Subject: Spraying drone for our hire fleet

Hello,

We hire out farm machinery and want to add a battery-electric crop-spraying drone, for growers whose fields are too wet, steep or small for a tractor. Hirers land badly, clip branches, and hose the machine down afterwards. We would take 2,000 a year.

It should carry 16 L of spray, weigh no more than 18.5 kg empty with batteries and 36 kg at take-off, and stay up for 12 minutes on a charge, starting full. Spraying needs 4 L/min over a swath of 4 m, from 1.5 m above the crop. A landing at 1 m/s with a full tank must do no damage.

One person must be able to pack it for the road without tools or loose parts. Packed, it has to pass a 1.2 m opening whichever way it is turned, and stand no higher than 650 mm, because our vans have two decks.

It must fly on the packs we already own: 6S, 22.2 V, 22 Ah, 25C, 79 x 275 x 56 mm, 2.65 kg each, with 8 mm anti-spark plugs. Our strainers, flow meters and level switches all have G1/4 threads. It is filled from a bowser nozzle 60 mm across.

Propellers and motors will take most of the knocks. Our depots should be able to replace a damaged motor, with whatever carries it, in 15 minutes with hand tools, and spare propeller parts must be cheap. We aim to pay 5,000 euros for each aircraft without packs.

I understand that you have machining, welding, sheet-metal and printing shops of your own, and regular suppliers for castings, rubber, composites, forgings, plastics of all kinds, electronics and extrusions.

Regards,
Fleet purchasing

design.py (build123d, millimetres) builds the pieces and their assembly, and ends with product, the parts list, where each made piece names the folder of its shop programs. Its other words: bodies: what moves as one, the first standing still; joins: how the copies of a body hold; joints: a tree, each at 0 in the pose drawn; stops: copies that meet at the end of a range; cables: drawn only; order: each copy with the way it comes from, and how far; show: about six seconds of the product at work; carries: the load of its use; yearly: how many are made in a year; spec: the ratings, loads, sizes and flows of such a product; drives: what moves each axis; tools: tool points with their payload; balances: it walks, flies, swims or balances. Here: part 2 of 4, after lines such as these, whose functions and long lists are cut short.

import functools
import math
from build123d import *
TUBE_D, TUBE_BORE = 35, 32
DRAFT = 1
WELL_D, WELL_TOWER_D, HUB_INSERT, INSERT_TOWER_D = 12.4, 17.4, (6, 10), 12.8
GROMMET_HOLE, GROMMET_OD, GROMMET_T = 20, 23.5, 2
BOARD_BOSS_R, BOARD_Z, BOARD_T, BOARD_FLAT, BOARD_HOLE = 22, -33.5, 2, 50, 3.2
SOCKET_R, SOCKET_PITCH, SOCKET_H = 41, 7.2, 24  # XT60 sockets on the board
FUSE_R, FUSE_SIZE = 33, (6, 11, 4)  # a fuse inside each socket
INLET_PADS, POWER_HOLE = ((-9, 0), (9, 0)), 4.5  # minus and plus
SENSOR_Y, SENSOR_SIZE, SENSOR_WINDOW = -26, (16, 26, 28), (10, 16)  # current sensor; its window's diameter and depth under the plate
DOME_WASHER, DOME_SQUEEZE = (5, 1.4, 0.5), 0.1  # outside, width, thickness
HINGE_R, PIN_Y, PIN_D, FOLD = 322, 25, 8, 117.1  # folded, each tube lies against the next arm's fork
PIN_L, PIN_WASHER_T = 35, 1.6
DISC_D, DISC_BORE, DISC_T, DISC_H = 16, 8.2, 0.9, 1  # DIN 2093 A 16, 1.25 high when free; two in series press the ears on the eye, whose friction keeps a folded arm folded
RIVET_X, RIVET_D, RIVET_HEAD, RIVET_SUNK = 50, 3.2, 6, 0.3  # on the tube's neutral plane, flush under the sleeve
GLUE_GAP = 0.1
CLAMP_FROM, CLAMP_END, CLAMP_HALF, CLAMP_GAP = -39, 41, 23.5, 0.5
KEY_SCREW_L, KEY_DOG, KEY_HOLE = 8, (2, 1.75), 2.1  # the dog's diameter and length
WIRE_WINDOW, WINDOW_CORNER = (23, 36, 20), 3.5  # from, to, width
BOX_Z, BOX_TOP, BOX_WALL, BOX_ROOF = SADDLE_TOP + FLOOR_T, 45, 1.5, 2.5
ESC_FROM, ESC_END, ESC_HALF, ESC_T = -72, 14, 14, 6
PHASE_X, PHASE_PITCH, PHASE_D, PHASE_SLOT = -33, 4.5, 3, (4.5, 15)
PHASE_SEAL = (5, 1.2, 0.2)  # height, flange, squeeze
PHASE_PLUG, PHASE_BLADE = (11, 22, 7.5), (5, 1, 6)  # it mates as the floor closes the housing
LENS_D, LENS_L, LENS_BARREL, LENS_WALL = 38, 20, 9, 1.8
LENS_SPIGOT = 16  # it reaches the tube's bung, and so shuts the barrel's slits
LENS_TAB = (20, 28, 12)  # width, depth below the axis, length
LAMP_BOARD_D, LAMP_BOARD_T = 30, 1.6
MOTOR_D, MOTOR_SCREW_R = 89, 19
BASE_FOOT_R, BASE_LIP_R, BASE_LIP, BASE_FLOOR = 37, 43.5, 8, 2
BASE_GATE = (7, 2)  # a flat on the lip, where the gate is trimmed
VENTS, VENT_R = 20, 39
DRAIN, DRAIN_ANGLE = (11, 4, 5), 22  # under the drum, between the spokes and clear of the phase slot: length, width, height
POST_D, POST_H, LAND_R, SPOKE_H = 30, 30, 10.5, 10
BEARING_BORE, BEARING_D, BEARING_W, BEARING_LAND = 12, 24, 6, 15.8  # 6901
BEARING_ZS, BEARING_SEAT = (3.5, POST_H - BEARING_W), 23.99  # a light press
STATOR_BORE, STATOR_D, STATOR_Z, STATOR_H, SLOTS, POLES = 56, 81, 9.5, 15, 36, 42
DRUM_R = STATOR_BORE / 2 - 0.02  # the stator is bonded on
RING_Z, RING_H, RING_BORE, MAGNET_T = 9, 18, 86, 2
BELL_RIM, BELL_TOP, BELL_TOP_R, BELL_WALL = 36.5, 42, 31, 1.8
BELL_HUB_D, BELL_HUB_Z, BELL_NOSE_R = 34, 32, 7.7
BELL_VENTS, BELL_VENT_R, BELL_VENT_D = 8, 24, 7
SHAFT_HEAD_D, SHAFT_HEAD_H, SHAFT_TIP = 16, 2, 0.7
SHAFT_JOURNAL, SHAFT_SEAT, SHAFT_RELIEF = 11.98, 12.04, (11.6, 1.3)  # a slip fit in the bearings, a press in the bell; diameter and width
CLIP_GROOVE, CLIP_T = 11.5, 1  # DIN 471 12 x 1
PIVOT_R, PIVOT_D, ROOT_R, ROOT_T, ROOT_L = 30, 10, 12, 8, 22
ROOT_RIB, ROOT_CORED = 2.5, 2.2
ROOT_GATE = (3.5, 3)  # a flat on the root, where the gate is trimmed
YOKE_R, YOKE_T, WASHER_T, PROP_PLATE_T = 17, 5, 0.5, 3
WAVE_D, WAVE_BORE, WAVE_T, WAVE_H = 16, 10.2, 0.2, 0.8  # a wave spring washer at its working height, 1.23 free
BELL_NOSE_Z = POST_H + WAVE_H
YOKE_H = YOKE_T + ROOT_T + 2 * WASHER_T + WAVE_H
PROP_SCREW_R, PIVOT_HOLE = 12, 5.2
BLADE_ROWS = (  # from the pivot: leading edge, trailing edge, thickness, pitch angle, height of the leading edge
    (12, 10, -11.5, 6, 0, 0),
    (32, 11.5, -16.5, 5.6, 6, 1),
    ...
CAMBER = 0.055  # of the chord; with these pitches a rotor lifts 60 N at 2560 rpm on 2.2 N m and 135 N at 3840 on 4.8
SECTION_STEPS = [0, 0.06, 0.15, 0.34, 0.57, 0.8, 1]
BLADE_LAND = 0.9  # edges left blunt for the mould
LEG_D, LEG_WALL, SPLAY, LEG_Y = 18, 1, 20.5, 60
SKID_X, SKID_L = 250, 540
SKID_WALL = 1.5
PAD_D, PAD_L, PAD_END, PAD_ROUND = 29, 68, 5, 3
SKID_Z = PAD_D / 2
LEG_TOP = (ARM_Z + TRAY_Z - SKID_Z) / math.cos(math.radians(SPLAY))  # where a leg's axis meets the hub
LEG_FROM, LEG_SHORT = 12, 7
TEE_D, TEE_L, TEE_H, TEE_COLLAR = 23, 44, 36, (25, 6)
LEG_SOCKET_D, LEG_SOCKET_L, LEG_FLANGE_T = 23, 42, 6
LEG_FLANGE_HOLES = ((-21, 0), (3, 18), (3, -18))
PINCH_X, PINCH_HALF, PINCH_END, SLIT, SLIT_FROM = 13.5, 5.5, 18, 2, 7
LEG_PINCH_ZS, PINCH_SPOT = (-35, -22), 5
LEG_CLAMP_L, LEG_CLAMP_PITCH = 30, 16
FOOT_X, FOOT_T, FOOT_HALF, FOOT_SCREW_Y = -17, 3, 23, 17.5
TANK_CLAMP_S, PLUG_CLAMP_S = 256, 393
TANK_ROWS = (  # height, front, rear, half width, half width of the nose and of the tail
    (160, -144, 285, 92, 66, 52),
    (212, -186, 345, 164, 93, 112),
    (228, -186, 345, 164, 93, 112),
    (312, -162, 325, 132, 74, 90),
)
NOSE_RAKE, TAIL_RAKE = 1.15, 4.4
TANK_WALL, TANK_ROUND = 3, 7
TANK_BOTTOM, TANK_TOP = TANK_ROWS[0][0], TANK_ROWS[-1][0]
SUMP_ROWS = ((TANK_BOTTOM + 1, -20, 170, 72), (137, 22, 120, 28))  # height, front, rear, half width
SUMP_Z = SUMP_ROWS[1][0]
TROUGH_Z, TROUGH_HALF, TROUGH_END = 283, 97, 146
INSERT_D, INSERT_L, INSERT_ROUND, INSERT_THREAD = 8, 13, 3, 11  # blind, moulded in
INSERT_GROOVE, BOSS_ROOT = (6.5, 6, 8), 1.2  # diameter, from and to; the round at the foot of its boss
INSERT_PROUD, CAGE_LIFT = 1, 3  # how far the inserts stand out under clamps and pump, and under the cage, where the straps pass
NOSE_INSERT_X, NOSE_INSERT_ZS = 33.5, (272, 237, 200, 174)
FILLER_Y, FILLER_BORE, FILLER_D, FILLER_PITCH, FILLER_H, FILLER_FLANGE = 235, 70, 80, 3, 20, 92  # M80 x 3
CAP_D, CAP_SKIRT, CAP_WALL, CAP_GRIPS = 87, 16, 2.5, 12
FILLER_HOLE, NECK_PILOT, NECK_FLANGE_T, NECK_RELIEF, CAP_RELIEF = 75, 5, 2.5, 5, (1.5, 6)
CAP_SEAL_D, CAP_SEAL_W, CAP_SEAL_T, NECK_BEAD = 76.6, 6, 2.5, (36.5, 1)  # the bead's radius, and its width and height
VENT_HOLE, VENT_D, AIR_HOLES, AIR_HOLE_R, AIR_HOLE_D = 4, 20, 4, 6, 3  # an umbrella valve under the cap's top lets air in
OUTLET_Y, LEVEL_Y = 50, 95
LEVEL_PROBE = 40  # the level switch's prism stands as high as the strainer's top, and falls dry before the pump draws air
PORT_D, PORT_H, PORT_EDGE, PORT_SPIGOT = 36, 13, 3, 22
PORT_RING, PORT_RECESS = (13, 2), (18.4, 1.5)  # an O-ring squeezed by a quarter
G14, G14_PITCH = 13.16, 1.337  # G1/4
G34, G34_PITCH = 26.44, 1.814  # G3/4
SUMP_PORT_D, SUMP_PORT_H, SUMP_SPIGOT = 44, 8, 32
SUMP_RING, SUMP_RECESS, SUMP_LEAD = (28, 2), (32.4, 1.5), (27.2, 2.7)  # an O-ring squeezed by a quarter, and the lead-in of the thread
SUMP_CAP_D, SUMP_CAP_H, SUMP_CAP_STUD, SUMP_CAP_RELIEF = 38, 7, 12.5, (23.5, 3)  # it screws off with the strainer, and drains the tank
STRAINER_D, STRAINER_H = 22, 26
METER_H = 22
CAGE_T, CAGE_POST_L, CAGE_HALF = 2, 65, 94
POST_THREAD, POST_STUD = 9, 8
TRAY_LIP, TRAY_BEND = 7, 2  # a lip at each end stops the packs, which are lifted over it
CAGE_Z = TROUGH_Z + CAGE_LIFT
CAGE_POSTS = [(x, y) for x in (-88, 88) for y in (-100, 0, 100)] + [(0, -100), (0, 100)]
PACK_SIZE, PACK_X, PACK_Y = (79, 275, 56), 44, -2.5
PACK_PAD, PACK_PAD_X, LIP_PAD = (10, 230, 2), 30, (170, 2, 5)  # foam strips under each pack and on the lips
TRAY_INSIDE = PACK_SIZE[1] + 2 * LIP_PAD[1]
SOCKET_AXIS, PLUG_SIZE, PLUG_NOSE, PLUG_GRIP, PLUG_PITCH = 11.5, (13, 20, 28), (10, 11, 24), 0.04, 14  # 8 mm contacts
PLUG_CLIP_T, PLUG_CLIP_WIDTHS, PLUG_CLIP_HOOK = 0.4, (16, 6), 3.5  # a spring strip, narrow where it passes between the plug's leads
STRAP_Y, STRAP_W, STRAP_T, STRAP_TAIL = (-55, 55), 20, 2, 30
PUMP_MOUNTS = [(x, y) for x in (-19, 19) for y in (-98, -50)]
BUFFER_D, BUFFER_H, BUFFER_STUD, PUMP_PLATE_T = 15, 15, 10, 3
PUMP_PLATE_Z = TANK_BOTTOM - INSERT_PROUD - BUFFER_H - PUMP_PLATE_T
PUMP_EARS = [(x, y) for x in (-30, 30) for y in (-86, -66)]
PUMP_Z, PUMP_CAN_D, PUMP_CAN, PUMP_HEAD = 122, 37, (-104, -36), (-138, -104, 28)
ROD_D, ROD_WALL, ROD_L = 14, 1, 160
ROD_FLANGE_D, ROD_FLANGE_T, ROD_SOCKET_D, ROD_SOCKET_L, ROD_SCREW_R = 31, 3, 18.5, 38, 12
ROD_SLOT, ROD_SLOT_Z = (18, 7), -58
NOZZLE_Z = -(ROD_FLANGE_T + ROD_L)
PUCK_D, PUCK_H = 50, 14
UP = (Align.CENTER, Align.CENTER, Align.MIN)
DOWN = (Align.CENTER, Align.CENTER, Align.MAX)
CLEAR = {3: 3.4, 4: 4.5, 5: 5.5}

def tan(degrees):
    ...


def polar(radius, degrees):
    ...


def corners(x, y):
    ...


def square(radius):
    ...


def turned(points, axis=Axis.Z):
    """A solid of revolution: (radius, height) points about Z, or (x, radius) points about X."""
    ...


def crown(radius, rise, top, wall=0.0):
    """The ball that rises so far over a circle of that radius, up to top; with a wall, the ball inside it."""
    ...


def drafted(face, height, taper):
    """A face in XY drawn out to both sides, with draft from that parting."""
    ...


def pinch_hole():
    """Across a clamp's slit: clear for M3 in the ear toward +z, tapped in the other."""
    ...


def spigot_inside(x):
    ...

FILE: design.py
def make_phase_seal():
    """Takes the three phase leads through the housing's roof and the motor's base; its flange lies under z = 0."""
    (wide, long), (high, flange, squeeze) = PHASE_SLOT, PHASE_SEAL
    with BuildPart() as seal:
        with BuildSketch():
            SlotOverall(long + 2 * squeeze, wide + 2 * squeeze, rotation=90)
        extrude(amount=high)
        chamfer(seal.faces().sort_by(Axis.Z)[-1].edges(), 0.4)
        with BuildSketch():
            SlotOverall(long + 3, wide + 3, rotation=90)
        extrude(amount=-flange)
        with GridLocations(0, PHASE_PITCH, 1, 3):
            Hole(PHASE_D / 2)
    return seal.part


def make_lamp_lens():
    """Drawn along z from the end of the pod's barrel; its tab points to +x."""
    r, spigot, seat = LENS_D / 2, TUBE_D / 2 - GLUE_GAP, LAMP_BOARD_D / 2
    wide, deep, long = LENS_TAB
    with BuildPart() as lens:
        add(turned([(0, -LENS_SPIGOT), (spigot - 0.15, -LENS_SPIGOT), (spigot, 0), (r, 0), (r - 0.3, LENS_BARREL), (0, LENS_BARREL)]))
        add(crown(r - 0.3, LENS_L - LENS_BARREL, LENS_L))
        with BuildSketch():
            with Locations((deep / 2, 0)):
                RectangleRounded(deep, wide, 3)
        extrude(amount=long, taper=2)
        add(turned([(0, -LENS_SPIGOT), (seat + 0.25, -LENS_SPIGOT), (seat + 0.1, 0), (seat - 0.7, 0), (seat - 0.9, LENS_BARREL + 3), (0, LENS_BARREL + 3)]), mode=Mode.SUBTRACT)
        add(crown(seat - 0.9, LENS_L - LENS_WALL - LENS_BARREL - 3, LENS_L - LENS_WALL), mode=Mode.SUBTRACT)
        with BuildSketch():  # the tab is cored from behind
            with Locations(((r + deep - LENS_WALL) / 2 - 0.25, 0)):
                RectangleRounded(deep - LENS_WALL - r + 0.5, wide - 2 * LENS_WALL, 1.5)
        extrude(amount=long - LENS_WALL, taper=2, mode=Mode.SUBTRACT)
        with BuildSketch(Plane.XY.offset(-LENS_SPIGOT)):  # a notch under the saddle's window
            with Locations((-r, 0)):
                Rectangle(r, WIRE_WINDOW[2])
        extrude(amount=LENS_SPIGOT + WIRE_WINDOW[1] - CLAMP_END, taper=DRAFT, mode=Mode.SUBTRACT)
    return lens.part


def make_lamp_board():
    with BuildPart() as board:
        Cylinder(LAMP_BOARD_D / 2, LAMP_BOARD_T, align=UP)
    return board.part


def make_speed_controller():
    """Potted on its heat spreader: transistors in two rows, capacitors under the hood, its own leads at the end, and a socket for the phase plug."""
    with BuildPart() as controller:
        with BuildSketch():
            with Locations(((ESC_FROM + ESC_END) / 2, 0)):
                RectangleRounded(ESC_END - ESC_FROM, 2 * ESC_HALF, 2)
        extrude(amount=ESC_T)
        with Locations((-12, 0, ESC_T)):
            with GridLocations(0, 19, 1, 2):
                with GridLocations(5.5, 0, 6, 1):
                    Box(4.5, 6, 1, align=UP)
        with Locations((-62, 0, ESC_T)):
            with GridLocations(0, 13.5, 1, 2):
                Cylinder(6.25, 20, align=UP)
        with Locations((ESC_END - 5, 0, ESC_T)):
            Box(10, 2 * ESC_HALF - 4, 10, align=UP)
        with Locations((PHASE_X, 0, BOX_TOP - BOX_ROOF - PHASE_PLUG[2] - BOX_Z)):
            Box(8, PHASE_SLOT[1], 10, align=DOWN)
            with GridLocations(0, PHASE_PITCH, 1, 3):
                Box(PHASE_BLADE[0] + 0.5, PHASE_BLADE[1], PHASE_BLADE[2] + 0.5, align=DOWN, mode=Mode.SUBTRACT)
    return controller.part


def make_phase_plug():
    """Hangs under the housing's roof at z = 0, round the flange of the phase seal; its blades point down."""
    with BuildPart() as plug:
        with BuildSketch():
            RectangleRounded(*PHASE_PLUG[:2], 2)
        extrude(amount=-PHASE_PLUG[2])
        with BuildSketch():
            SlotOverall(PHASE_SLOT[1] + 3.4, PHASE_SLOT[0] + 3.4, rotation=90)
        extrude(amount=-PHASE_SEAL[1], mode=Mode.SUBTRACT)
        with Locations((0, 0, -PHASE_PLUG[2])):
            with GridLocations(0, PHASE_PITCH, 1, 3):
                Box(*PHASE_BLADE, align=DOWN)
        chamfer(plug.edges().group_by(Axis.Z)[0].filter_by(Axis.X), 0.4)
    return plug.part


# ---------------------------------------------------------------- motor


DISH = [(BASE_FOOT_R, 0), (BASE_LIP_R - 0.1, BASE_LIP - 2), (BASE_LIP_R, BASE_LIP)]


def base_dish():
    return turned([(0, 0), *DISH, (0, BASE_LIP)])


def base_drains():
    """Ways out for the rain and wash water that fall through the bell into the drum."""
    with BuildPart() as drains:
        with BuildSketch():
            with PolarLocations(DRUM_R, 4, start_angle=DRAIN_ANGLE):
                SlotOverall(*DRAIN[:2])
        extrude(amount=DRAIN[2], taper=5)
        fillet(drains.edges().group_by(Axis.Z)[-1], 1)
    return drains.part


def base_body(stock=0.0):
    """The motor's base: a vented dish with the bearing post and the stator's drum. stock is what the lathe takes off."""
    drum, top = DRUM_R, STATOR_Z + STATOR_H
    lean = tan(2) if stock else 0
    seat, upper = BEARING_ZS[0] + BEARING_W, BEARING_ZS[1]
    bore, land = BEARING_SEAT / 2 - stock, LAND_R
    with BuildPart() as base:
        with BuildSketch(Plane.XZ) as section:
            Polygon(
                (bore, 0), *DISH, (BASE_LIP_R - 2, BASE_LIP), (BASE_LIP_R - 2.1, BASE_LIP - 1.4), (BASE_FOOT_R - 0.8, BASE_FLOOR),
                (drum + 1.9, BASE_FLOOR), (drum + 1.4, STATOR_Z), (drum + stock + STATOR_H * lean, STATOR_Z), (drum + stock, top - 0.5), (drum + stock - 0.5 * (not stock), top), (drum - 1.5, top), (drum - 2.3, BASE_FLOOR),
                (POST_D / 2 + 0.6, BASE_FLOOR), (POST_D / 2 - 0.4, POST_H), (bore + 0.4 * (not stock), POST_H), (bore, POST_H - 0.4), (bore - BEARING_W * 2 * lean, upper), (land, upper), (land - 0.6, seat), (bore - seat * 2 * lean, seat), align=None,
            )
            fillet(section.vertices().filter_by(lambda v: abs(v.Y - BASE_FLOOR) < 0.01), 1)
        revolve(axis=Axis.Z)
        with Locations((BASE_LIP_R, 0, BASE_LIP)):
            Box(1, *BASE_GATE, align=(Align.MAX, Align.CENTER, Align.MAX))
        with BuildSketch(Plane.XY.offset(BASE_FLOOR)):  # spokes from post to drum, which take the four screws
            with PolarLocations((POST_D + STATOR_BORE) / 4 - 0.8, 4, start_angle=45):
                Rectangle(13, 8)
        extrude(amount=SPOKE_H, taper=3)
        with BuildSketch():
            with PolarLocations(VENT_R, VENTS - 1, start_angle=180 + 360 / VENTS, angular_range=360 - 360 / VENTS):
                SlotOverall(7.5, 3, rotation=90)
            with Locations((PHASE_X, 0)):
                SlotOverall(PHASE_SLOT[1], PHASE_SLOT[0], rotation=90)
        extrude(amount=BASE_LIP, taper=-3, mode=Mode.SUBTRACT)
        add(base_drains(), mode=Mode.SUBTRACT)
    return base.part


def make_motor_base():
    with BuildPart() as base:
        add(base_body())
        with Locations(*square(MOTOR_SCREW_R)):
            Cylinder(2, POST_H, align=UP, mode=Mode.SUBTRACT)  # M4
    return base.part


def make_stator():
    with BuildPart() as stator:
        with BuildSketch():
            Circle(STATOR_BORE / 2 + 3)
            with PolarLocations(STATOR_D / 2 - 5.5, SLOTS):
                Rectangle(10.8, 2.8)
            Circle(STATOR_BORE / 2, mode=Mode.SUBTRACT)
        extrude(amount=STATOR_H)
        with Locations((0, 0, STATOR_H / 2)):
            with PolarLocations(STATOR_D / 2 - 5.2, SLOTS):
                Box(7.5, 5, STATOR_H + 5)  # the coils
    return stator.part


def make_magnet_ring():
    with BuildPart() as ring:
        with BuildSketch():
            Circle(MOTOR_D / 2)
            Circle(RING_BORE / 2, mode=Mode.SUBTRACT)
        extrude(amount=RING_H)
        with Locations((0, 0, STATOR_Z - RING_Z)):
            with PolarLocations(RING_BORE / 2 - MAGNET_T / 2 + 0.05, POLES):
                Box(MAGNET_T, 5, STATOR_H, align=UP)
    return ring.part


def bell_inside():
    """From the nose that bears on the preload washer out to the spigot's end."""
    under, wall = BELL_TOP - BELL_WALL, RING_BORE / 2 - 1.3
    return [(BELL_NOSE_R, BELL_NOSE_Z), (BELL_NOSE_R + 2, BELL_HUB_Z), (BELL_HUB_D / 2, BELL_HUB_Z), (BELL_HUB_D / 2 + 1, under), (BELL_TOP_R - 0.4, under), (wall - 0.6, BELL_RIM - 0.6), (wall, RING_Z + RING_H - 2)]


def bell_outside():
    """From the spigot for the magnet ring, past the groove, to the top."""
    r, rim, spigot = MOTOR_D / 2, RING_Z + RING_H, RING_BORE / 2 - 0.02
    return [(spigot - 0.3, rim - 2), (spigot, rim - 1.7), (spigot, rim), (r, rim), (r, rim + 4), (r - 0.6, rim + 4.8), (r, rim + 5.6), (r, BELL_RIM), (BELL_TOP_R, BELL_TOP)]


def bell_body(points):
    """Revolved, with the corners under its web rounded."""
    under_web = bell_inside()[3:6]
    with BuildPart() as body:
        with BuildSketch(Plane.XZ) as section:
            Polygon(*points, align=None)
            fillet(section.vertices().filter_by(lambda v: any(math.dist((v.X, v.Y), corner) < 0.01 for corner in under_web)), 2)
        revolve(axis=Axis.Z)
    return body.part


def make_motor_bell():
    with BuildPart() as bell:
        add(bell_body([(BEARING_BORE / 2, BELL_NOSE_Z), *bell_inside(), *bell_outside(), (BEARING_BORE / 2, BELL_TOP)]))
        with Locations((0, 0, BELL_TOP)):
            with Locations(*square(PROP_SCREW_R)):
                Cylinder(2, BELL_TOP - BELL_HUB_Z, align=DOWN, mode=Mode.SUBTRACT)  # M4
            with PolarLocations(BELL_VENT_R, BELL_VENTS, start_angle=180 / BELL_VENTS):
                Cylinder(BELL_VENT_D / 2, BELL_WALL, align=DOWN, mode=Mode.SUBTRACT)
    return bell.part


def shaft_profile(stock=0.0):
    """From the tip up to the head; stock is what the grinder takes off."""
    r, seat, groove = SHAFT_JOURNAL / 2 + stock, SHAFT_SEAT / 2 + stock, BEARING_ZS[0]
    neck, relief = SHAFT_RELIEF[0] / 2, BELL_TOP - SHAFT_RELIEF[1]
    return [
        (r - 0.5, SHAFT_TIP), (r, SHAFT_TIP + 0.5), (r, groove - CLIP_T - 0.1), (CLIP_GROOVE / 2, groove - CLIP_T - 0.1), (CLIP_GROOVE / 2, groove), (r, groove), (r, POST_H), (seat, BELL_NOSE_Z),
        (seat, relief), (neck, relief), (neck, BELL_TOP), (SHAFT_HEAD_D / 2 - 0.03, BELL_TOP), (SHAFT_HEAD_D / 2 - 0.03, BELL_TOP + SHAFT_HEAD_H - 0.5), (SHAFT_HEAD_D / 2 - 0.53, BELL_TOP + SHAFT_HEAD_H),
    ]


def make_motor_shaft():
    with BuildPart() as shaft:
        with BuildSketch(Plane.XZ):
            Polygon((0, SHAFT_TIP), *shaft_profile(), (0, BELL_TOP + SHAFT_HEAD_H), align=None)
        revolve(axis=Axis.Z)
    return shaft.part


# ---------------------------------------------------------------- propeller


def yoke_outline():
    """A lozenge round the centre boss and both pivots."""
    angle = math.degrees(math.acos((YOKE_R - ROOT_R) / PIVOT_R))
    (x0, y0), (x1, y1) = polar(YOKE_R, angle), polar(ROOT_R, angle)
    with BuildSketch() as outline:
        Circle(YOKE_R)
        Polygon((x0, y0), (x0, -y0), (PIVOT_R + x1, -y1), (PIVOT_R + x1, y1), align=None)
        with Locations((PIVOT_R, 0)):
            Circle(ROOT_R)
        mirror(about=Plane.YZ)
    return outline.sketch


def make_propeller_yoke():
    with BuildPart() as yoke:
        extrude(yoke_outline(), amount=YOKE_T, dir=(0, 0, 1))
        Cylinder(YOKE_R, YOKE_H, align=UP)
        Cylinder(SHAFT_HEAD_D / 2, YOKE_H, align=UP, mode=Mode.SUBTRACT)
        with Locations((PIVOT_R, 0), (-PIVOT_R, 0)):
            Cylinder(PIVOT_D / 2 - 0.1, YOKE_H, align=UP)
            Cylinder(2.5, YOKE_H, align=UP, mode=Mode.SUBTRACT)  # M5
        with Locations(*square(PROP_SCREW_R)):
            Cylinder(CLEAR[4] / 2, YOKE_H, align=UP, mode=Mode.SUBTRACT)
    return yoke.part


def make_propeller_plate():
    with BuildPart() as plate:
        extrude(yoke_outline(), amount=PROP_PLATE_T, dir=(0, 0, 1))
        with Locations((PIVOT_R, 0), (-PIVOT_R, 0)):
            Cylinder(PIVOT_HOLE / 2, PROP_PLATE_T, align=UP, mode=Mode.SUBTRACT)
        with Locations(*square(PROP_SCREW_R)):
            Cylinder(CLEAR[4] / 2, PROP_PLATE_T, align=UP, mode=Mode.SUBTRACT)
    return plate.part


def camber_line(row, hand):
    """Points along a blade section from its leading edge, each with the half thickness there."""
    x, lead, trail, thick, pitch, z = row
    camber = CAMBER * (lead - trail) * min(pitch / 6, 1)
    line = []
    for f, full in ((0, 0), (0.03, 0.42), (0.1, 0.75), (0.3, 1), (0.55, 0.82), (0.8, 0.42), (1, 0)):
        run = f * (lead - trail)
        line.append((Vector(x, hand * (lead - run), z - run * tan(pitch) + 4 * camber * f * (1 - f)), (BLADE_LAND + full * (thick - BLADE_LAND)) / 2))
    return line


def blade_section(row, hand):
    upper, lower = ([point + Vector(0, 0, way * half) for point, half in camber_line(row, hand)] for way in (1, -1))
    return Wire([Edge.make_spline(upper, parameters=SECTION_STEPS), Edge.make_line(upper[-1], lower[-1]), Edge.make_spline(lower, parameters=SECTION_STEPS), Edge.make_line(lower[0], upper[0])])


@functools.cache
def blade_body():
    """A blade along +x from its pivot, for a rotor that turns anticlockwise seen from above."""
    with BuildSketch() as root:
        with Locations(((ROOT_L - ROOT_R) / 2, 0)):
            SlotOverall(ROOT_L + ROOT_R, 2 * ROOT_R)
    with BuildPart() as blade:
        add(Solid.make_loft([blade_section(row, 1) for row in BLADE_ROWS]))
        add(drafted(root.sketch, ROOT_T / 2, 3))
        with Locations((-ROOT_R, 0)):
            Box(1, *ROOT_GATE, align=(Align.MIN, Align.CENTER, Align.CENTER))
        Cylinder(PIVOT_D / 2, ROOT_T, mode=Mode.SUBTRACT)
        with BuildSketch(Plane.XY.offset(ROOT_T / 2), Plane.XY.rotated((180, 0, 0)).offset(ROOT_T / 2)):  # the root is cored from both faces
            with Locations(((ROOT_L - ROOT_R) / 2, 0)):
                SlotOverall(ROOT_L + ROOT_R - 2 * ROOT_RIB, 2 * (ROOT_R - ROOT_RIB))
            Circle(PIVOT_D / 2 + ROOT_RIB, mode=Mode.SUBTRACT)
            Rectangle(2 * ROOT_L, ROOT_RIB, mode=Mode.SUBTRACT)
        extrude(amount=-ROOT_CORED, mode=Mode.SUBTRACT)
    return blade.part


def make_blade_ccw():
    with BuildPart() as blade:
        add(blade_body())
    return blade.part


def make_blade_cw():
    with BuildPart() as blade:
        add(mirror(blade_body(), about=Plane.XZ, mode=Mode.PRIVATE))
    return blade.part


# ---------------------------------------------------------------- landing gear


def tube(d, wall, length):
    with BuildPart() as piece:
        Cylinder(d / 2, length, align=UP)
        Cylinder(d / 2 - wall, length, align=UP, mode=Mode.SUBTRACT)
    return piece.part


def make_leg():
    return tube(LEG_D, LEG_WALL, round(LEG_TOP - LEG_SHORT - LEG_FROM))


def make_skid():
    return tube(LEG_D, SKID_WALL, SKID_L)


def tee_bores():
    """What the tee's three side cores form."""
    r, taper = LEG_D / 2 + GLUE_GAP, tan(0.5)
    half = turned([(0, 0), (r, 0), (r + TEE_L / 2 * taper, TEE_L / 2), (0, TEE_L / 2)])
    branch = turned([(0, LEG_FROM), (r, LEG_FROM), (r + (TEE_H - LEG_FROM) * taper, TEE_H), (0, TEE_H)])
    return Rot(-90, 0, 0) * half, Rot(90, 0, 0) * half, branch


def make_skid_tee():
    r, collar, foot = TEE_D / 2, TEE_COLLAR[0] / 2, TEE_H - TEE_COLLAR[1]
    with BuildPart() as tee:
        add(turned([(0, -TEE_L / 2), (r - 0.8, -TEE_L / 2), (r, 0.8 - TEE_L / 2), (r, TEE_L / 2 - 0.8), (r - 0.8, TEE_L / 2), (0, TEE_L / 2)]), rotation=(90, 0, 0))
        add(turned([(0, 0), (r - 0.2, 0), (r - 0.2, foot - 1), (collar, foot), (collar, TEE_H - 0.8), (collar - 0.8, TEE_H), (0, TEE_H)]))
        add(tee_bores(), mode=Mode.SUBTRACT)
    return tee.part


def make_skid_pad():
    with BuildPart() as pad:
        Cylinder(PAD_D / 2, PAD_L, align=UP)
        fillet(pad.edges().filter_by(GeomType.CIRCLE), PAD_ROUND)
        with Locations((0, 0, PAD_END)):
            Cylinder(LEG_D / 2 - 0.2, PAD_L, align=UP, mode=Mode.SUBTRACT)  # stretched over the skid
    return pad.part


def hub_underside():
    """The hub's underside, as a leg socket sees it."""
    return Plane(Rot(0, SPLAY, 0))


def leg_socket_cores():
    """Cored from the flange: over the leg's end, and down into the ears."""
    return [Pos(x, 0, z) * turned([(0, 0), (r, 0), (r + (8 - z) * tan(3), 8 - z), (0, 8 - z)]) for x, z, r in ((-1.5, 3 - LEG_SHORT, 6.5), (PINCH_X, LEG_PINCH_ZS[1] + 5, 2.2))]


def leg_socket_body(bore):
    """The socket as cast, with a cored bore of that radius at its mouth."""
    under, mouth = hub_underside(), Plane.XY.offset(-LEG_SOCKET_L)
    with BuildPart() as socket:
        with Locations(mouth):
            Cone(LEG_SOCKET_D / 2, LEG_SOCKET_D / 2 + 0.9, LEG_SOCKET_L + 10, align=UP)
        with BuildSketch(mouth):
            Rectangle(PINCH_END - 0.4, 2 * PINCH_HALF - 0.5, align=(Align.MIN, Align.CENTER))
        extrude(amount=LEG_SOCKET_L, taper=-DRAFT)
        with BuildSketch(Plane.XY.offset(-28)):
            Rectangle(12, 2.6, align=(Align.MAX, Align.CENTER))
        with BuildSketch(Plane.XY.offset(4)):
            Rectangle(15.5, 3.8, align=(Align.MAX, Align.CENTER))
        loft()
        split(bisect_by=under, keep=Keep.BOTTOM)
        loft([leg_flange(0, 0), leg_flange(LEG_FLANGE_T, 0.35)])
        with Locations(mouth):
            Cone(bore, bore - (LEG_SOCKET_L - LEG_SHORT) * tan(1.5), LEG_SOCKET_L - LEG_SHORT, align=UP, mode=Mode.SUBTRACT)
        add(leg_socket_cores(), mode=Mode.SUBTRACT)
    return socket.part


def leg_flange(below, inset):
    """The flange's outline, so far down the leg from the hub's underside."""
    (x0, _), (x1, y1), _ = LEG_FLANGE_HOLES
    with BuildSketch(Plane(Pos(0, 0, -below) * hub_underside().location)) as outline:
        Polygon((x0 - 9, 0), (x1 - 1, -y1 - 8), (PINCH_END + 3, -11), (PINCH_END + 3, 11), (x1 - 1, y1 + 8), align=None)
        fillet(outline.vertices(), 5.5)
        if inset:
            offset(amount=-inset)
    return outline.sketch


def make_leg_socket():
    with BuildPart() as socket:
        add(leg_socket_body(LEG_D / 2 - 0.3))
        with Locations((0, 0, -LEG_SHORT)):
            Cylinder(LEG_D / 2, LEG_SOCKET_L, align=DOWN, mode=Mode.SUBTRACT)
        with Locations((SLIT_FROM, 0, 0)):
            Box(PINCH_END, SLIT, 2 * LEG_SOCKET_L + 2, align=(Align.MIN, Align.CENTER, Align.CENTER), mode=Mode.SUBTRACT)
        with Locations(*[Location((PINCH_X, 0, z), (90, 0, 0)) for z in LEG_PINCH_ZS]):
            add(pinch_hole(), mode=Mode.SUBTRACT)
            with Locations((0, 0, PINCH_SPOT)):
                Cylinder(3, LEG_D, align=UP, mode=Mode.SUBTRACT)
        with Locations(hub_underside()):
            with Locations(*LEG_FLANGE_HOLES):
                Cylinder(2, LEG_FLANGE_T + 1, align=DOWN, mode=Mode.SUBTRACT)  # M4
    return socket.part


def leg_clamp_section():
    with BuildSketch() as section:
        Circle(LEG_SOCKET_D / 2)
        Rectangle(PINCH_END, 2 * PINCH_HALF, align=(Align.MIN, Align.CENTER))
        Rectangle(-FOOT_X, 6, align=(Align.MAX, Align.CENTER))
        with Locations((FOOT_X, 0)):
            Rectangle(FOOT_T, 2 * FOOT_HALF, align=(Align.MIN, Align.CENTER))
        fillet(section.vertices(), 1)
        Circle(LEG_D / 2, mode=Mode.SUBTRACT)
    return section.sketch


def make_leg_clamp():
    with BuildPart() as clamp:
        extrude(leg_clamp_section(), amount=LEG_CLAMP_L / 2, both=True)
        Box(PINCH_END, SLIT, LEG_CLAMP_L, align=(Align.MIN, Align.CENTER, Align.CENTER), mode=Mode.SUBTRACT)
        with Locations(*[Location((PINCH_X, 0, way * LEG_CLAMP_PITCH / 2), (90, 0, 0)) for way in (1, -1)]):
            add(pinch_hole(), mode=Mode.SUBTRACT)
        with Locations((FOOT_X, FOOT_SCREW_Y), (FOOT_X, -FOOT_SCREW_Y)):
            Cylinder(CLEAR[4] / 2, 2 * FOOT_T, rotation=(0, 90, 0), mode=Mode.SUBTRACT)
    return clamp.part


def leg_place(side, y, along=0.0):
    """On a leg's axis, so far up from the skid: side 1 is the right, -1 the left."""
    return Pos(side * SKID_X, y, SKID_Z) * Rot(0, 0, 90 - 90 * side) * Rot(0, -SPLAY, 0) * Pos(0, 0, along)


LEGS = [(side, y) for side in (1, -1) for y in (-LEG_Y, LEG_Y)]


# ---------------------------------------------------------------- tank


@functools.cache
def tank_core():
    """The faceted tank, drawn in by the radius of its edges."""
    hull = []
    for z, front, rear, half, nose, tail in TANK_ROWS:
        plan = ((nose, front), (half, front + (half - nose) * NOSE_RAKE), (half, rear - (half - tail) * TAIL_RAKE), (tail, rear))
        hull += [(way * x, y, z) for x, y in plan for way in (1, -1)]
    sump = [(way * half, y, z) for z, front, rear, half in SUMP_ROWS for y in (front, rear) for way in (1, -1)]
    trough = [(way * (TROUGH_HALF + flare), y, TROUGH_Z + 2.75 * flare) for flare in (0, 12) for y in (-250, TROUGH_END + flare) for way in (1, -1)]
    floor = FOOT_X - INSERT_PROUD
    with BuildPart() as core:
        ConvexPolyhedron(hull, align=None)
        ConvexPolyhedron(sump, align=None)
        ConvexPolyhedron(trough, align=None, mode=Mode.SUBTRACT)
        with BuildSketch(*[Plane(leg_place(side, y, 150)) for side, y in LEGS]):  # a groove for each leg
            Polygon((floor, -FOOT_HALF - 3), (floor + 20, -FOOT_HALF - 11), (floor + 20, FOOT_HALF + 11), (floor, FOOT_HALF + 3), align=None)
        extrude(amount=220, mode=Mode.SUBTRACT)
        offset(amount=-TANK_ROUND, kind=Kind.INTERSECTION)
    return core.part


def tank_body(wall=0.0):
    with BuildPart() as body:
        add(tank_core())
        offset(amount=TANK_ROUND - wall)
    return body.part

def insert_places():
    """The faces of the tank's blind inserts, z pointing out of the wall: on the leg grooves, in the trough, under the bottom and on the nose."""
    clamps = [leg_place(side, y, TANK_CLAMP_S) * Pos(FOOT_X, way * FOOT_SCREW_Y, 0) * Rot(0, 90, 0) for side, y in LEGS for way in (1, -1)]
    cage = [Pos(x, y, CAGE_Z) for x, y in CAGE_POSTS]
    pump = [Pos(x, y, TANK_BOTTOM - INSERT_PROUD) * Rot(180, 0, 0) for x, y in PUMP_MOUNTS]
    nose = []
    for z in NOSE_INSERT_ZS:
        (z0, y0, *_), (z1, y1, *_) = TANK_ROWS[:2] if z < TANK_ROWS[1][0] else TANK_ROWS[2:]
        rake = (y1 - y0) / (z1 - z0)
        nose += [Pos(way * NOSE_INSERT_X, y0 + rake * (z - z0), z) * Rot(90 - math.degrees(math.atan(rake)), 0, 0) for way in (1, -1)]
    return clamps + cage + pump + nose


def insert_body():
    """An insert's outside: knurled against turning, grooved against pulling, and round at its closed end."""
    r, (waist, start, end) = INSERT_D / 2, INSERT_GROOVE
    with BuildPart() as body:
        add(turned([(0, 0), (r, 0), (r, -start), (waist / 2, -start), (waist / 2, -end), (r, -end), (r, -INSERT_L), (0, -INSERT_L)]))
        fillet(body.faces().sort_by(Axis.Z)[0].edges(), INSERT_ROUND)
    return body.part


def tank_room():
    """The tank's inside; the wall closes over each insert in a boss."""
    with BuildPart() as boss:
        Cylinder(INSERT_D / 2 + TANK_WALL, INSERT_L + TANK_WALL, align=DOWN)
        fillet(boss.faces().sort_by(Axis.Z)[0].edges(), INSERT_ROUND + TANK_WALL)
    with BuildPart() as room:
        add(tank_body(TANK_WALL))
        add([place * boss.part for place in insert_places()], mode=Mode.SUBTRACT)
        fillet(room.edges(Select.NEW), BOSS_ROOT)
    return room.part


def make_tank():
    with BuildPart() as tank:
        add(tank_body())
        add(tank_room(), mode=Mode.SUBTRACT)
        with Locations(*insert_places()):
            add(insert_body(), mode=Mode.SUBTRACT)
        for y, z, d in ((FILLER_Y, TANK_TOP, FILLER_HOLE), (OUTLET_Y, SUMP_Z, SUMP_SPIGOT), (LEVEL_Y, SUMP_Z, PORT_SPIGOT)):
            with Locations((0, y, z)):
                Cylinder(d / 2, 3 * TANK_WALL, mode=Mode.SUBTRACT)
    return tank.part


def neck_profile():
    """The filler neck, from its pilot round the outside up to the lip, whose narrow bead a hand can sink into the seal."""
    r, pilot, flange, relief = FILLER_D / 2, FILLER_HOLE / 2 - 0.1, NECK_FLANGE_T, NECK_FLANGE_T + NECK_RELIEF
    (middle, bead), lip = NECK_BEAD, FILLER_H - NECK_BEAD[1]
    return [
        (FILLER_BORE / 2 + 0.3, -NECK_PILOT), (pilot - 0.05, -NECK_PILOT), (pilot, 0), (FILLER_FLANGE / 2, 0), (FILLER_FLANGE / 2, flange),
        (r - 2, flange), (r - 2, relief), (r, relief), (r, lip - 1.5), (r - 1.5, lip),
        (middle + 0.7 * bead, lip), (middle + bead / 2, FILLER_H), (middle - bead / 2, FILLER_H), (middle - 0.7 * bead, lip), (FILLER_BORE / 2, lip),
    ]


def make_filler_neck():
    with BuildPart() as neck:
        with BuildSketch(Plane.XZ):
            Polygon(*neck_profile(), align=None)
        revolve(axis=Axis.Z)
    return neck.part


def cap_moulding():
    """The filler cap before it is threaded, z = 0 under its top."""
    r, seat = CAP_D / 2, CAP_SEAL_D / 2 - 0.2
    with BuildPart() as cap:
        with BuildSketch(Plane.XZ):
            Polygon((VENT_HOLE / 2, 0), (seat, 0), (seat + CAP_SKIRT * tan(0.5), -CAP_SKIRT), (r, -CAP_SKIRT), (r - 0.4, CAP_WALL - 1), (r - 1.4, CAP_WALL), (VENT_HOLE / 2, CAP_WALL), align=None)
        revolve(axis=Axis.Z)
        with Locations((0, 0, -CAP_SKIRT)):
            with PolarLocations(r - 0.3, CAP_GRIPS):
                Cone(2.2, 1.8, CAP_SKIRT, align=UP)
        with PolarLocations(AIR_HOLE_R, AIR_HOLES):
            Cylinder(AIR_HOLE_D / 2, CAP_WALL, align=UP, mode=Mode.SUBTRACT)
    return cap.part


def make_filler_cap():
    with BuildPart() as cap:
        add(cap_moulding())
        with Locations((0, 0, -CAP_RELIEF[0])):
            Cylinder(FILLER_D / 2, CAP_SKIRT, align=DOWN, mode=Mode.SUBTRACT)
    return cap.part


def make_cap_seal():
    return tube(CAP_SEAL_D, CAP_SEAL_W, CAP_SEAL_T)


def port(outside, high, spigot, thread_d, *recesses):
    """Drawn downward from the sump's underside, with a recess for its O-ring."""
    with BuildPart() as piece:
        Cylinder(outside / 2, high, align=DOWN)
        chamfer(piece.faces().sort_by(Axis.Z)[0].edges(), PORT_EDGE)
        Cylinder(spigot / 2 - 0.1, TANK_WALL, align=UP)
        Cylinder(thread_d / 2, 2 * high, mode=Mode.SUBTRACT)
        with Locations((0, 0, -high)):
            for d, deep in recesses:
                Cylinder(d / 2, deep, align=UP, mode=Mode.SUBTRACT)
    return piece.part


def make_tank_port():
    return port(PORT_D, PORT_H, PORT_SPIGOT, G14, PORT_RECESS)


def make_sump_port():
    return port(SUMP_PORT_D, SUMP_PORT_H, SUMP_SPIGOT, G34, SUMP_RECESS, SUMP_LEAD)


def sump_cap_profile():
    """From the head's lower edge round the outside to the threaded end; z = 0 where the head seats."""
    r, stud, top = SUMP_CAP_D / 2, G34 / 2, SUMP_CAP_STUD
    neck, relief = SUMP_CAP_RELIEF[0] / 2, SUMP_CAP_RELIEF[1]
    return [(r - 1, -SUMP_CAP_H), (r, 1 - SUMP_CAP_H), (r, 0), (neck, 0), (neck, relief), (stud, relief), (stud, top - 1.2), (stud - 1.2, top)]


def make_sump_cap():
    """Knurled, for the hand; it takes the strainer above and the flow meter below."""
    seat, deep = PORT_RECESS
    with BuildPart() as cap:
        with BuildSketch(Plane.XZ):
            Polygon(*sump_cap_profile(), (G14 / 2, SUMP_CAP_STUD), (G14 / 2, deep - SUMP_CAP_H), (seat / 2, deep - SUMP_CAP_H), (seat / 2, -SUMP_CAP_H), align=None)
        revolve(axis=Axis.Z)
    return cap.part


def strap_slots():
    return [(side * (PACK_X + way * (PACK_SIZE[0] / 2 + STRAP_T / 2)), y) for side in (1, -1) for way in (1, -1) for y in STRAP_Y]


def tray_openings():
    with BuildSketch() as openings:
        with Locations(*CAGE_POSTS):
            Circle(CLEAR[4] / 2)
        with Locations(*strap_slots()):
            SlotOverall(STRAP_W + 5, STRAP_T + 1, rotation=90)
        with Locations((0, PACK_Y)):
            with GridLocations(2 * PACK_X, 22, 2, 11):
                SlotOverall(58, 14)
    return openings.sketch


def make_battery_tray():
    with BuildPart() as tray:
        with BuildSketch(Plane.YZ):
            for grow, mode in ((CAGE_T, Mode.ADD), (0, Mode.SUBTRACT)):
                with Locations((PACK_Y, CAGE_T - grow)):
                    RectangleRounded(TRAY_INSIDE + 2 * grow, 4 * TRAY_LIP, TRAY_BEND + grow, align=(Align.CENTER, Align.MIN), mode=mode)
            split(bisect_by=Plane.XZ.offset(-CAGE_T - TRAY_LIP))
        extrude(amount=CAGE_HALF, both=True)
        fillet(tray.edges().filter_by(Axis.Y).group_by(Axis.Z)[-1], 2 * CAGE_T)
        extrude(tray_openings(), amount=CAGE_T, mode=Mode.SUBTRACT)
    return tray.part


def make_battery_roof():
    with BuildPart() as roof:
        with BuildSketch():
            RectangleRounded(2 * CAGE_HALF, 212, 6)
            with Locations(*CAGE_POSTS):
                Circle(CLEAR[4] / 2, mode=Mode.SUBTRACT)
            with GridLocations(2 * PACK_X, 100, 2, 2):
                RectangleRounded(72, 84, 12, mode=Mode.SUBTRACT)
        extrude(amount=CAGE_T)
    return roof.part


def make_pump_plate():
    with BuildPart() as plate:
        with BuildSketch():
            with Locations((0, (PUMP_MOUNTS[0][1] + PUMP_MOUNTS[1][1]) / 2)):
                RectangleRounded(72, 78, 10)
                RectangleRounded(26, 40, 8, mode=Mode.SUBTRACT)
            with Locations(*PUMP_MOUNTS):
                Circle(CLEAR[4] / 2, mode=Mode.SUBTRACT)
            with Locations(*PUMP_EARS):
                Circle(1.5, mode=Mode.SUBTRACT)  # M3
        extrude(amount=PUMP_PLATE_T)
    return plate.part


# ---------------------------------------------------------------- nozzle rod


def make_rod_flange():
    r, bore = ROD_SOCKET_D / 2, ROD_D / 2 + GLUE_GAP
    lean = (ROD_SOCKET_L - ROD_FLANGE_T) * tan(0.5)
    with BuildPart() as flange:
        with BuildSketch(Plane.XZ):
            Polygon(
                (bore - 2, 0), (ROD_FLANGE_D / 2, 0), (ROD_FLANGE_D / 2 - 0.1, -ROD_FLANGE_T), (r - 0.1, -ROD_FLANGE_T), (r - 0.1 - lean, -ROD_SOCKET_L), (bore + lean, -ROD_SOCKET_L), (bore, -ROD_FLANGE_T), (bore - 2, -ROD_FLANGE_T), align=None,
            )
        revolve(axis=Axis.Z)
        with Locations(*square(ROD_SCREW_R)):
            Cylinder(CLEAR[3] / 2, ROD_FLANGE_T, align=DOWN, mode=Mode.SUBTRACT)
    return flange.part


def make_drop_rod():
    """Drawn in place under the pod; the hose enters by the slot and runs down inside."""
    with BuildPart() as rod:
        with Locations((0, 0, NOZZLE_Z)):
            add(tube(ROD_D, ROD_WALL, ROD_L))
        with BuildSketch(Plane.YZ):
            with Locations((0, ROD_SLOT_Z)):
                SlotOverall(*ROD_SLOT, rotation=90)
        extrude(amount=-ROD_D, mode=Mode.SUBTRACT)
    return rod.part


# ---------------------------------------------------------------- bought parts


def hex_socket(flats, top, deep):
    with BuildPart() as socket:
        with BuildSketch(Plane.XY.offset(top)):
            RegularPolygon(flats / 2, 6, major_radius=False)
        extrude(amount=-deep)
    return socket.part


def make_cap_screw(d, length):  # ISO 4762
    head, key = {3: (5.5, 2.5), 4: (7, 3), 5: (8.5, 4)}[d]
    with BuildPart() as screw:
        add(turned([(0, d), (head / 2 - 0.1 * d, d), (head / 2, 0.9 * d), (head / 2, 0), (d / 2, 0), (d / 2, 0.12 * d - length), (0.38 * d, -length), (0, -length)]))
        add(hex_socket(key, d, 0.55 * d), mode=Mode.SUBTRACT)
    return screw.part


def make_button_screw(d, length):  # ISO 7380
    r, high, key = 0.95 * d, 0.55 * d, {3: 2, 4: 2.5, 5: 3}[d]
    with BuildPart() as screw:
        with BuildSketch(Plane.XZ):
            with BuildLine():
                Polyline((0.4 * d, high), (0, high), (0, -length), (0.38 * d, -length), (d / 2, 0.12 * d - length), (d / 2, 0), (r, 0), (r, 0.15 * high))
                RadiusArc((r, 0.15 * high), (0.4 * d, high), -d)
            make_face()
        revolve(axis=Axis.Z)
        add(hex_socket(key, high, 0.6 * high), mode=Mode.SUBTRACT)
    return screw.part


def make_flanged_screw(length):  # ISO 7380-2 M5
    with BuildPart() as screw:
        add(make_button_screw(5, length))
        Cylinder(5.9, 1, align=UP)
    return screw.part


def make_key_screw():  # ISO 4028 M3
    dog, shoulder = KEY_DOG[0] / 2, KEY_DOG[1] - KEY_SCREW_L
    with BuildPart() as screw:
        add(turned([(0, 0), (1.2, 0), (1.5, -0.3), (1.5, shoulder), (dog, shoulder), (dog, 0.2 - KEY_SCREW_L), (dog - 0.2, -KEY_SCREW_L), (0, -KEY_SCREW_L)]))
        add(hex_socket(1.5, 0, 2), mode=Mode.SUBTRACT)
    return screw.part


def make_tube_rivet():
    """A countersunk blind rivet as set, through the tube and the tongue's spigot."""
    r, head, grip = RIVET_D / 2, RIVET_HEAD / 2, TUBE_D / 2 - RIVET_SUNK - spigot_inside(RIVET_X) + 0.2
    return turned([(1, 0), (head, 0), (r, (r - head) / tan(60)), (r, -grip), (2.3, -grip), (2.3, -grip - 1.2), (r, -grip - 2.2), (0, -grip - 2.2), (0, -2), (1, -2)])


def make_tapping_screw(d, length):
    r, high = 0.95 * d, 0.83 * d
    with BuildPart() as screw:
        add(turned([(0, high), (0.65 * r, high), (r, 0.58 * high), (r, 0), (d / 2, 0), (d / 2, 0.8 * d - length), (0.1 * d, -length), (0, -length)]))
        with Locations((0, 0, high)):
            with PolarLocations(0, 2, angular_range=180):
                Box(d, 0.25 * d, high, mode=Mode.SUBTRACT)
    return screw.part


def make_lock_nut(d):  # ISO 10511
    flats, hexagon, high = {4: (7, 3.2, 5), 6: (10, 5.2, 7)}[d]
    with BuildPart() as nut:
        with BuildSketch():
            RegularPolygon(flats / 2, 6, major_radius=False)
        extrude(amount=hexagon)
        Cylinder(0.46 * flats, high, align=UP)
        Cylinder(d / 2, high, align=UP, mode=Mode.SUBTRACT)
    return nut.part


def make_hinge_pin():  # ISO 7379 shoulder screw, M6
    r, top = PIN_D / 2 - 0.015, PIN_L + 5.5
    with BuildPart() as pin:
        add(turned([(0, top), (6, top), (6.5, top - 0.5), (6.5, PIN_L), (r, PIN_L), (r, 0), (3, 0), (3, -10.4), (2.4, -11), (0, -11)]))
        add(hex_socket(4, top, 3.3), mode=Mode.SUBTRACT)
    return pin.part


def make_washer(bore, outside, thick):
    return tube(outside, (outside - bore) / 2, thick)


def make_hub_insert():
    d, long = HUB_INSERT
    return turned([(2.5, 0), (d / 2, 0), (d / 2, -long), (2.5, -long)])


def make_disc_spring():
    return turned([(DISC_D / 2, 0), (DISC_D / 2, DISC_T), (DISC_BORE / 2, DISC_H), (DISC_BORE / 2, DISC_H - DISC_T)])


def make_bearing_inner():
    return tube(BEARING_LAND, (BEARING_LAND - BEARING_BORE) / 2, BEARING_W)


def make_bearing_outer():
    r, shield = BEARING_D / 2, BEARING_LAND / 2 + 0.05
    return turned([(shield, 0.3), (10.1, 0.3), (10.1, 0), (r, 0), (r, BEARING_W), (10.1, BEARING_W), (10.1, BEARING_W - 0.3), (shield, BEARING_W - 0.3)])


def make_circlip():
    inner = CLIP_GROOVE / 2
    with BuildPart() as ring:
        with BuildSketch():
            with Locations((0, 0.35)):
                Circle(inner + 1.45)
            with Locations((0, -0.6 * inner)):
                Rectangle(10.1, inner, align=(Align.CENTER, Align.MAX))
            Circle(inner + 3.3, mode=Mode.INTERSECT)
            Circle(inner, mode=Mode.SUBTRACT)
            Rectangle(3.3, 12, align=(Align.CENTER, Align.MAX), mode=Mode.SUBTRACT)
            with Locations((-3.35, -6.5), (3.35, -6.5)):
                Circle(0.85, mode=Mode.SUBTRACT)
        extrude(amount=CLIP_T)
    return ring.part


def make_pivot_washer():
    return tube(20, 4.75, WASHER_T)


def make_dome_washer():
    return tube(*DOME_WASHER)


def make_wave_washer(bore, outside, thick):
    def wave(radius):
        return Edge.make_spline([(*polar(radius, angle), (WAVE_H - thick) / 2 * (1 + math.cos(math.radians(3 * angle)))) for angle in range(0, 360, 10)], periodic=True)

    with BuildPart() as washer:
        extrude(Face.make_surface_from_curves(wave(bore / 2), wave(outside / 2)), amount=thick, dir=(0, 0, 1))
    return washer.part


def make_grommet(holes):
    """A blind grommet, pierced for each of its leads."""
    r, hole = GROMMET_OD / 2, GROMMET_HOLE / 2
    with BuildPart() as grommet:
        add(turned([(0, 2), (r - 0.8, 2), (r, 1.2), (r, 0), (hole, 0), (hole, -GROMMET_T), (r, -GROMMET_T), (r, -GROMMET_T - 1.2), (r - 0.8, -GROMMET_T - 2), (0, -GROMMET_T - 2)]))
        for x, y, d in holes:
            with Locations((x, y)):
                Hole(d / 2)
    return grommet.part


def make_current_sensor():
    """A split core round the lead that links the packs, hanging under the electronics plate at z = 0."""
    with BuildPart() as sensor:
        Box(*SENSOR_SIZE, align=DOWN)
        fillet(sensor.edges().filter_by(Axis.X).group_by(Axis.Z)[0], 6)
        with Locations((0, 0, -SENSOR_WINDOW[1])):
            Cylinder(SENSOR_WINDOW[0] / 2, SENSOR_SIZE[0], rotation=(0, 90, 0), mode=Mode.SUBTRACT)
    return sensor.part


def make_led():
    with BuildPart() as led:
        Cylinder(2.5, 8.6, align=UP)
        fillet(led.faces().sort_by(Axis.Z)[-1].edges(), 2.3)
        Cylinder(2.9, 1, align=UP)
        Box(3, 0.5, 4, align=DOWN)
    return led.part


def make_module(long, wide, high):
    """A cased electronic unit on its foam pad, with a row of sockets in each end."""
    with BuildPart() as module:
        with BuildSketch():
            RectangleRounded(wide, long, 3)
        extrude(amount=high)
        chamfer(module.faces().sort_by(Axis.Z)[-1].edges(), 1)
        with Locations((0, long / 2, high / 2), (0, -long / 2, high / 2)):
            Box(wide - 10, 4, 7, mode=Mode.SUBTRACT)
    return module.part


def make_motor_plug():
    """An XT60 socket with its plug in it; the bevelled end keys it."""
    with BuildPart() as plug:
        with BuildSketch() as section:
            Rectangle(8, 15.6)
            chamfer(section.vertices().group_by(Axis.Y)[0], 2.6)
        extrude(amount=SOCKET_H)
        with GridLocations(0, SOCKET_PITCH, 1, 2):
            Cylinder(POWER_HOLE / 2 - 0.15, BOARD_T + 1, align=DOWN)
    return plug.part


def make_feed_fuse():
    """Soldered flat on the board, across its arm, with a cap at each end."""
    wide, long, high = FUSE_SIZE
    with BuildPart() as fuse:
        Box(wide - 0.6, long, high - 0.3, align=UP)
        with GridLocations(0, long - 2.5, 1, 2):
            Box(wide, 2.5, high, align=UP)
    return fuse.part


def make_satellite_receiver():
    with BuildPart() as puck:
        Cylinder(PUCK_D / 2, PUCK_H, align=UP)
        fillet(puck.faces().sort_by(Axis.Z)[-1].edges(), 6)
        chamfer(puck.faces().sort_by(Axis.Z)[0].edges(), 4)
        with BuildSketch(Plane.XY.offset(4)):  # the compass's pointer, which is set to the nose as the puck is stuck on
            with Locations((0, 4 - PUCK_D / 2)):
                RegularPolygon(7, 3, rotation=-90)
        extrude(amount=4)
    return puck.part


def make_tank_insert():
    with BuildPart() as insert:
        add(insert_body())
        Cylinder(2, INSERT_THREAD, align=DOWN, mode=Mode.SUBTRACT)  # M4
    return insert.part


def make_cage_post():
    with BuildPart() as post:
        with BuildSketch():
            RegularPolygon(3.5, 6, major_radius=False, rotation=30)
        extrude(amount=CAGE_POST_L)
        Cylinder(2, POST_STUD, align=DOWN)  # M4
        with Locations((0, 0, CAGE_POST_L - POST_THREAD)):
            Cylinder(2, POST_THREAD, align=UP, mode=Mode.SUBTRACT)  # M4
    return post.part


def make_battery_pack():
    with BuildPart() as pack:
        Box(*PACK_SIZE, align=UP)
        fillet(pack.edges().filter_by(Axis.Y), 4)
        chamfer(pack.faces().sort_by(Axis.Y)[0].edges(), 2)
    return pack.part


def make_battery_cap():
    """The pack's end cover, over its management board."""
    with BuildPart() as cap:
        with BuildSketch(Plane.XZ):
            with Locations((0, PACK_SIZE[2] / 2 + 3)):
                RectangleRounded(PACK_SIZE[0] - 10, 28, 4)
        extrude(amount=8, taper=12)
    return cap.part


def make_balance_plug():
    with BuildPart() as plug:
        Box(22, 6, 9, align=(Align.CENTER, Align.MAX, Align.CENTER))
        fillet(plug.edges().filter_by(Axis.Y), 1.5)
    return plug.part


def make_battery_pad():
    with BuildPart() as pad:
        Box(*PACK_PAD, align=DOWN)
    return pad.part


def make_lip_pad():
    with BuildPart() as pad:
        Box(*LIP_PAD, align=DOWN)
    return pad.part


def make_battery_strap():
    """Round a pack and through two slots of the tray, then through its buckle and back over the top, down toward +x."""
    (wide, _, high), below = PACK_SIZE, PACK_PAD[2] + CAGE_T

    def outline(layers):
        with BuildSketch(Plane.XZ) as loop:
            with Locations((0, -below - layers * STRAP_T)):
                Rectangle(wide + 2 * layers * STRAP_T, high + below + 2 * layers * STRAP_T, align=(Align.CENTER, Align.MIN))
            fillet(loop.vertices().group_by(Axis.Y)[-1], 4 + layers * STRAP_T)
        return loop.sketch

    with BuildPart() as strap:
        extrude(outline(2), amount=STRAP_W / 2, both=True)
        with Locations((10 - wide / 2, 0, high - STRAP_TAIL)):
            Box(2 * wide, STRAP_W, high, align=(Align.MIN, Align.CENTER, Align.MIN), mode=Mode.INTERSECT)
            with Locations((0, 0, STRAP_TAIL)):
                Box(8, STRAP_W + 6, 2 * STRAP_T + 1, align=UP)  # the buckle
        extrude(outline(1), amount=STRAP_W / 2, both=True)
        extrude(outline(0), amount=STRAP_W / 2, both=True, mode=Mode.SUBTRACT)
    return strap.part


def make_battery_socket():
    """A panel socket, lying along y against a leg clamp's foot at x = 0, open at both ends."""
    with BuildPart() as socket:
        Box(SOCKET_AXIS + PLUG_SIZE[0] / 2 + 1, 2 * FOOT_HALF, PLUG_SIZE[2] + 2, align=(Align.MAX, Align.CENTER, Align.CENTER))
        fillet(socket.edges().filter_by(Axis.Y), 2)
        with Locations((0, FOOT_SCREW_Y), (0, -FOOT_SCREW_Y)):
            Cylinder(2, 12, rotation=(0, 90, 0), mode=Mode.SUBTRACT)  # M4
        with Locations((-SOCKET_AXIS, FOOT_HALF), (-SOCKET_AXIS, -FOOT_HALF)):
            Box(PLUG_NOSE[0] - PLUG_GRIP, 2 * PLUG_NOSE[1], PLUG_NOSE[2] - PLUG_GRIP, mode=Mode.SUBTRACT)
    return socket.part


def make_battery_plug():
    with BuildPart() as plug:
        Box(*PLUG_SIZE, align=(Align.CENTER, Align.MAX, Align.CENTER))
        chamfer(plug.edges().filter_by(Axis.Y).group_by(Axis.Z)[0], 3)
        Box(*PLUG_NOSE, align=(Align.CENTER, Align.MIN, Align.CENTER))
    return plug.part


def make_plug_clip():
    """Lies between a leg clamp's foot at x = 0 and its socket; the hook toward -y snaps behind the plug, whose nose lifts it by the ramp."""
    t, (wide, narrow) = PLUG_CLIP_T, PLUG_CLIP_WIDTHS
    back, tip = -(FOOT_HALF + PLUG_SIZE[1] + 0.2), PLUG_SIZE[0] / 2 - SOCKET_AXIS - t - PLUG_CLIP_HOOK
    points = [(-t, FOOT_HALF), (0, FOOT_HALF), (0, back - t), (tip + 1.83 * t, back - t), (tip + 4.5 + 1.19 * t, back - 7), (tip + 4.5, back - 7), (tip, back), (-t, back)]
    with BuildPart() as clip:
        with BuildSketch() as profile:
            Polygon(*points, align=None)
            for corner, radius in ((2, 2 * t), (3, t), (6, 2 * t), (7, t)):
                fillet(profile.vertices().sort_by_distance((*points[corner], 0))[0], radius)
        extrude(amount=narrow / 2, both=True)
        with Locations((0, FOOT_HALF, 0)):
            Box(t, FOOT_HALF - back - 1, wide, align=(Align.MAX, Align.MAX, Align.CENTER))
        with Locations((0, FOOT_SCREW_Y), (0, -FOOT_SCREW_Y)):
            Cylinder(CLEAR[4] / 2, 4 * t, rotation=(0, 90, 0), mode=Mode.SUBTRACT)
    return clip.part


def make_rubber_mount():
    with BuildPart() as mount:
        Cylinder(BUFFER_D / 2, BUFFER_H, align=UP)
        with Locations((0, 0, BUFFER_H / 2)):
            Cylinder(2, BUFFER_H + 2 * BUFFER_STUD)
    return mount.part


def make_pump_body():
    """In the product's frame: motor can and four ears; the diaphragm head has its inlet toward -x, its relief valve toward +x and its outlet in front."""
    front, back, half = PUMP_HEAD
    with BuildPart() as pump:
        with BuildSketch(Plane.XZ.offset(-PUMP_CAN[1])):
            with Locations((0, PUMP_Z)):
                Circle(PUMP_CAN_D / 2)
        extrude(amount=PUMP_CAN[1] - PUMP_CAN[0])
        with BuildSketch(Plane.XZ.offset(-back)):
            with Locations((0, PUMP_Z - 1.5)):
                RectangleRounded(2 * half, 32, 6)
        extrude(amount=back - front)
        with Locations(*[(x, front, PUMP_Z - 1.5 + z) for x, z in corners(half - 4.5, 11.5)]):
            Cylinder(2.7, 4, rotation=(90, 0, 0))
        with Locations((0, (front + back) / 2, PUMP_Z)):
            Cylinder(7.5, 2 * half + 20, rotation=(0, 90, 0))
        with Locations(*[(0, y, PUMP_PLATE_Z) for y in {y for _, y in PUMP_EARS}]):
            Box(70, 10, 3, align=DOWN)
            Box(26, 10, 8, align=DOWN)
        with Locations(*[(x, y, PUMP_PLATE_Z) for x, y in PUMP_EARS]):
            Cylinder(CLEAR[3] / 2, 3, align=DOWN, mode=Mode.SUBTRACT)
        with Locations(Location((0, PUMP_CAN[1], PUMP_Z), (90, 0, 0))):
            Cylinder(14.05, 40, align=UP, mode=Mode.SUBTRACT)
            Cylinder(4.02, 92, align=UP, mode=Mode.SUBTRACT)
        with Locations(PUMP_INLET):
            Cylinder(4.1, 15, align=DOWN, mode=Mode.SUBTRACT)  # push-in socket for 8 mm tube
        with Locations(PUMP_ELBOW):
            Cylinder(G14 / 2, 9, align=DOWN, mode=Mode.SUBTRACT)
    return pump.part


def make_pump_rotor():
    return turned([(0, 0.5), (14, 0.5), (14, 39.95), (4, 39.95), (4, 90), (0, 90)])


def make_flow_meter():
    with BuildPart() as meter:
        Cylinder(13, METER_H, align=DOWN)
        with Locations((16, 0, -METER_H / 2)):
            Box(18, 20, 16)
        fillet(meter.edges().filter_by(Axis.Z).group_by(Axis.X)[-1], 3)
        Cylinder(G14 / 2, 9, align=UP)
        Cylinder(3.5, 3 * METER_H, mode=Mode.SUBTRACT)
        with Locations((0, 0, -METER_H)):
            Cylinder(G14 / 2, 9, align=UP, mode=Mode.SUBTRACT)
    return meter.part


def make_o_ring(bore, cord):
    return Torus((bore + cord) / 2, cord / 2)


def make_strainer():
    """A mesh thimble on a G1/4 nipple; it passes the sump port's core."""
    r, high = STRAINER_D / 2, STRAINER_H
    with BuildPart() as strainer:
        add(turned([(4.5, -5.5), (G14 / 2, -5.5), (G14 / 2, 0), (r, 0), (r, high - 2), (0, high), (0, high - 1), (r - 0.8, high - 2.7), (r - 0.8, 1), (4.5, 1)]))
        with Locations((0, 0, high / 2 - 1)):
            with PolarLocations(r - 0.4, 6):
                Box(4, 7, high - 7, mode=Mode.SUBTRACT)
    return strainer.part


def make_level_switch():
    """A prism on a stem and a G1/4 nipple."""
    with BuildPart() as switch:
        with BuildSketch():
            RegularPolygon(11, 6, major_radius=False)
        extrude(amount=-6)
        add(turned([(0, -10), (3, -10), (4, -6), (G14 / 2, -6), (G14 / 2, 12), (4.5, 12), (4.5, LEVEL_PROBE - 4.5), (0, LEVEL_PROBE)]))
    return switch.part


def make_cap_vent():
    """The umbrella lies under the cap's top at z = 0, over the air holes; the stem's barb is outside."""
    r, stem = VENT_D / 2, VENT_HOLE / 2
    return turned([(0, -2), (stem + 1, -2), (r, -0.5), (r, 0), (r - 1, 0), (stem + 1, -0.8), (stem, -0.8), (stem, CAP_WALL), (stem + 0.6, CAP_WALL), (1, CAP_WALL + 3), (0, CAP_WALL + 3)])


def make_elbow():
    """Push-in elbow, G1/4 to 8 mm tube, which goes in from +x."""
    with BuildPart() as elbow:
        with BuildSketch():
            RegularPolygon(8, 6, major_radius=False)
        extrude(amount=5.5)
        Cylinder(G14 / 2, 7, align=DOWN)
        Cylinder(7.4, 15.5, align=UP)
        with Locations(Location((0, 0, 15.5), (0, 90, 0))):
            Sphere(7.5)
            Cylinder(7.3, 23.5, align=UP)
            Cylinder(4.1, 23.5, align=UP, mode=Mode.SUBTRACT)
        with Locations((0, 0, 15.5)):
            Cylinder(2.8, 23, align=DOWN, mode=Mode.SUBTRACT)
    return elbow.part


def push_in_end(hose, length):
    r = hose / 2
    return turned([(0, 0), (r + 2, 0), (r + 2, length - 14), (r + 3.4, length - 12), (r + 3.4, length - 3), (r + 2, length - 2.5), (r + 2, length), (0, length)])
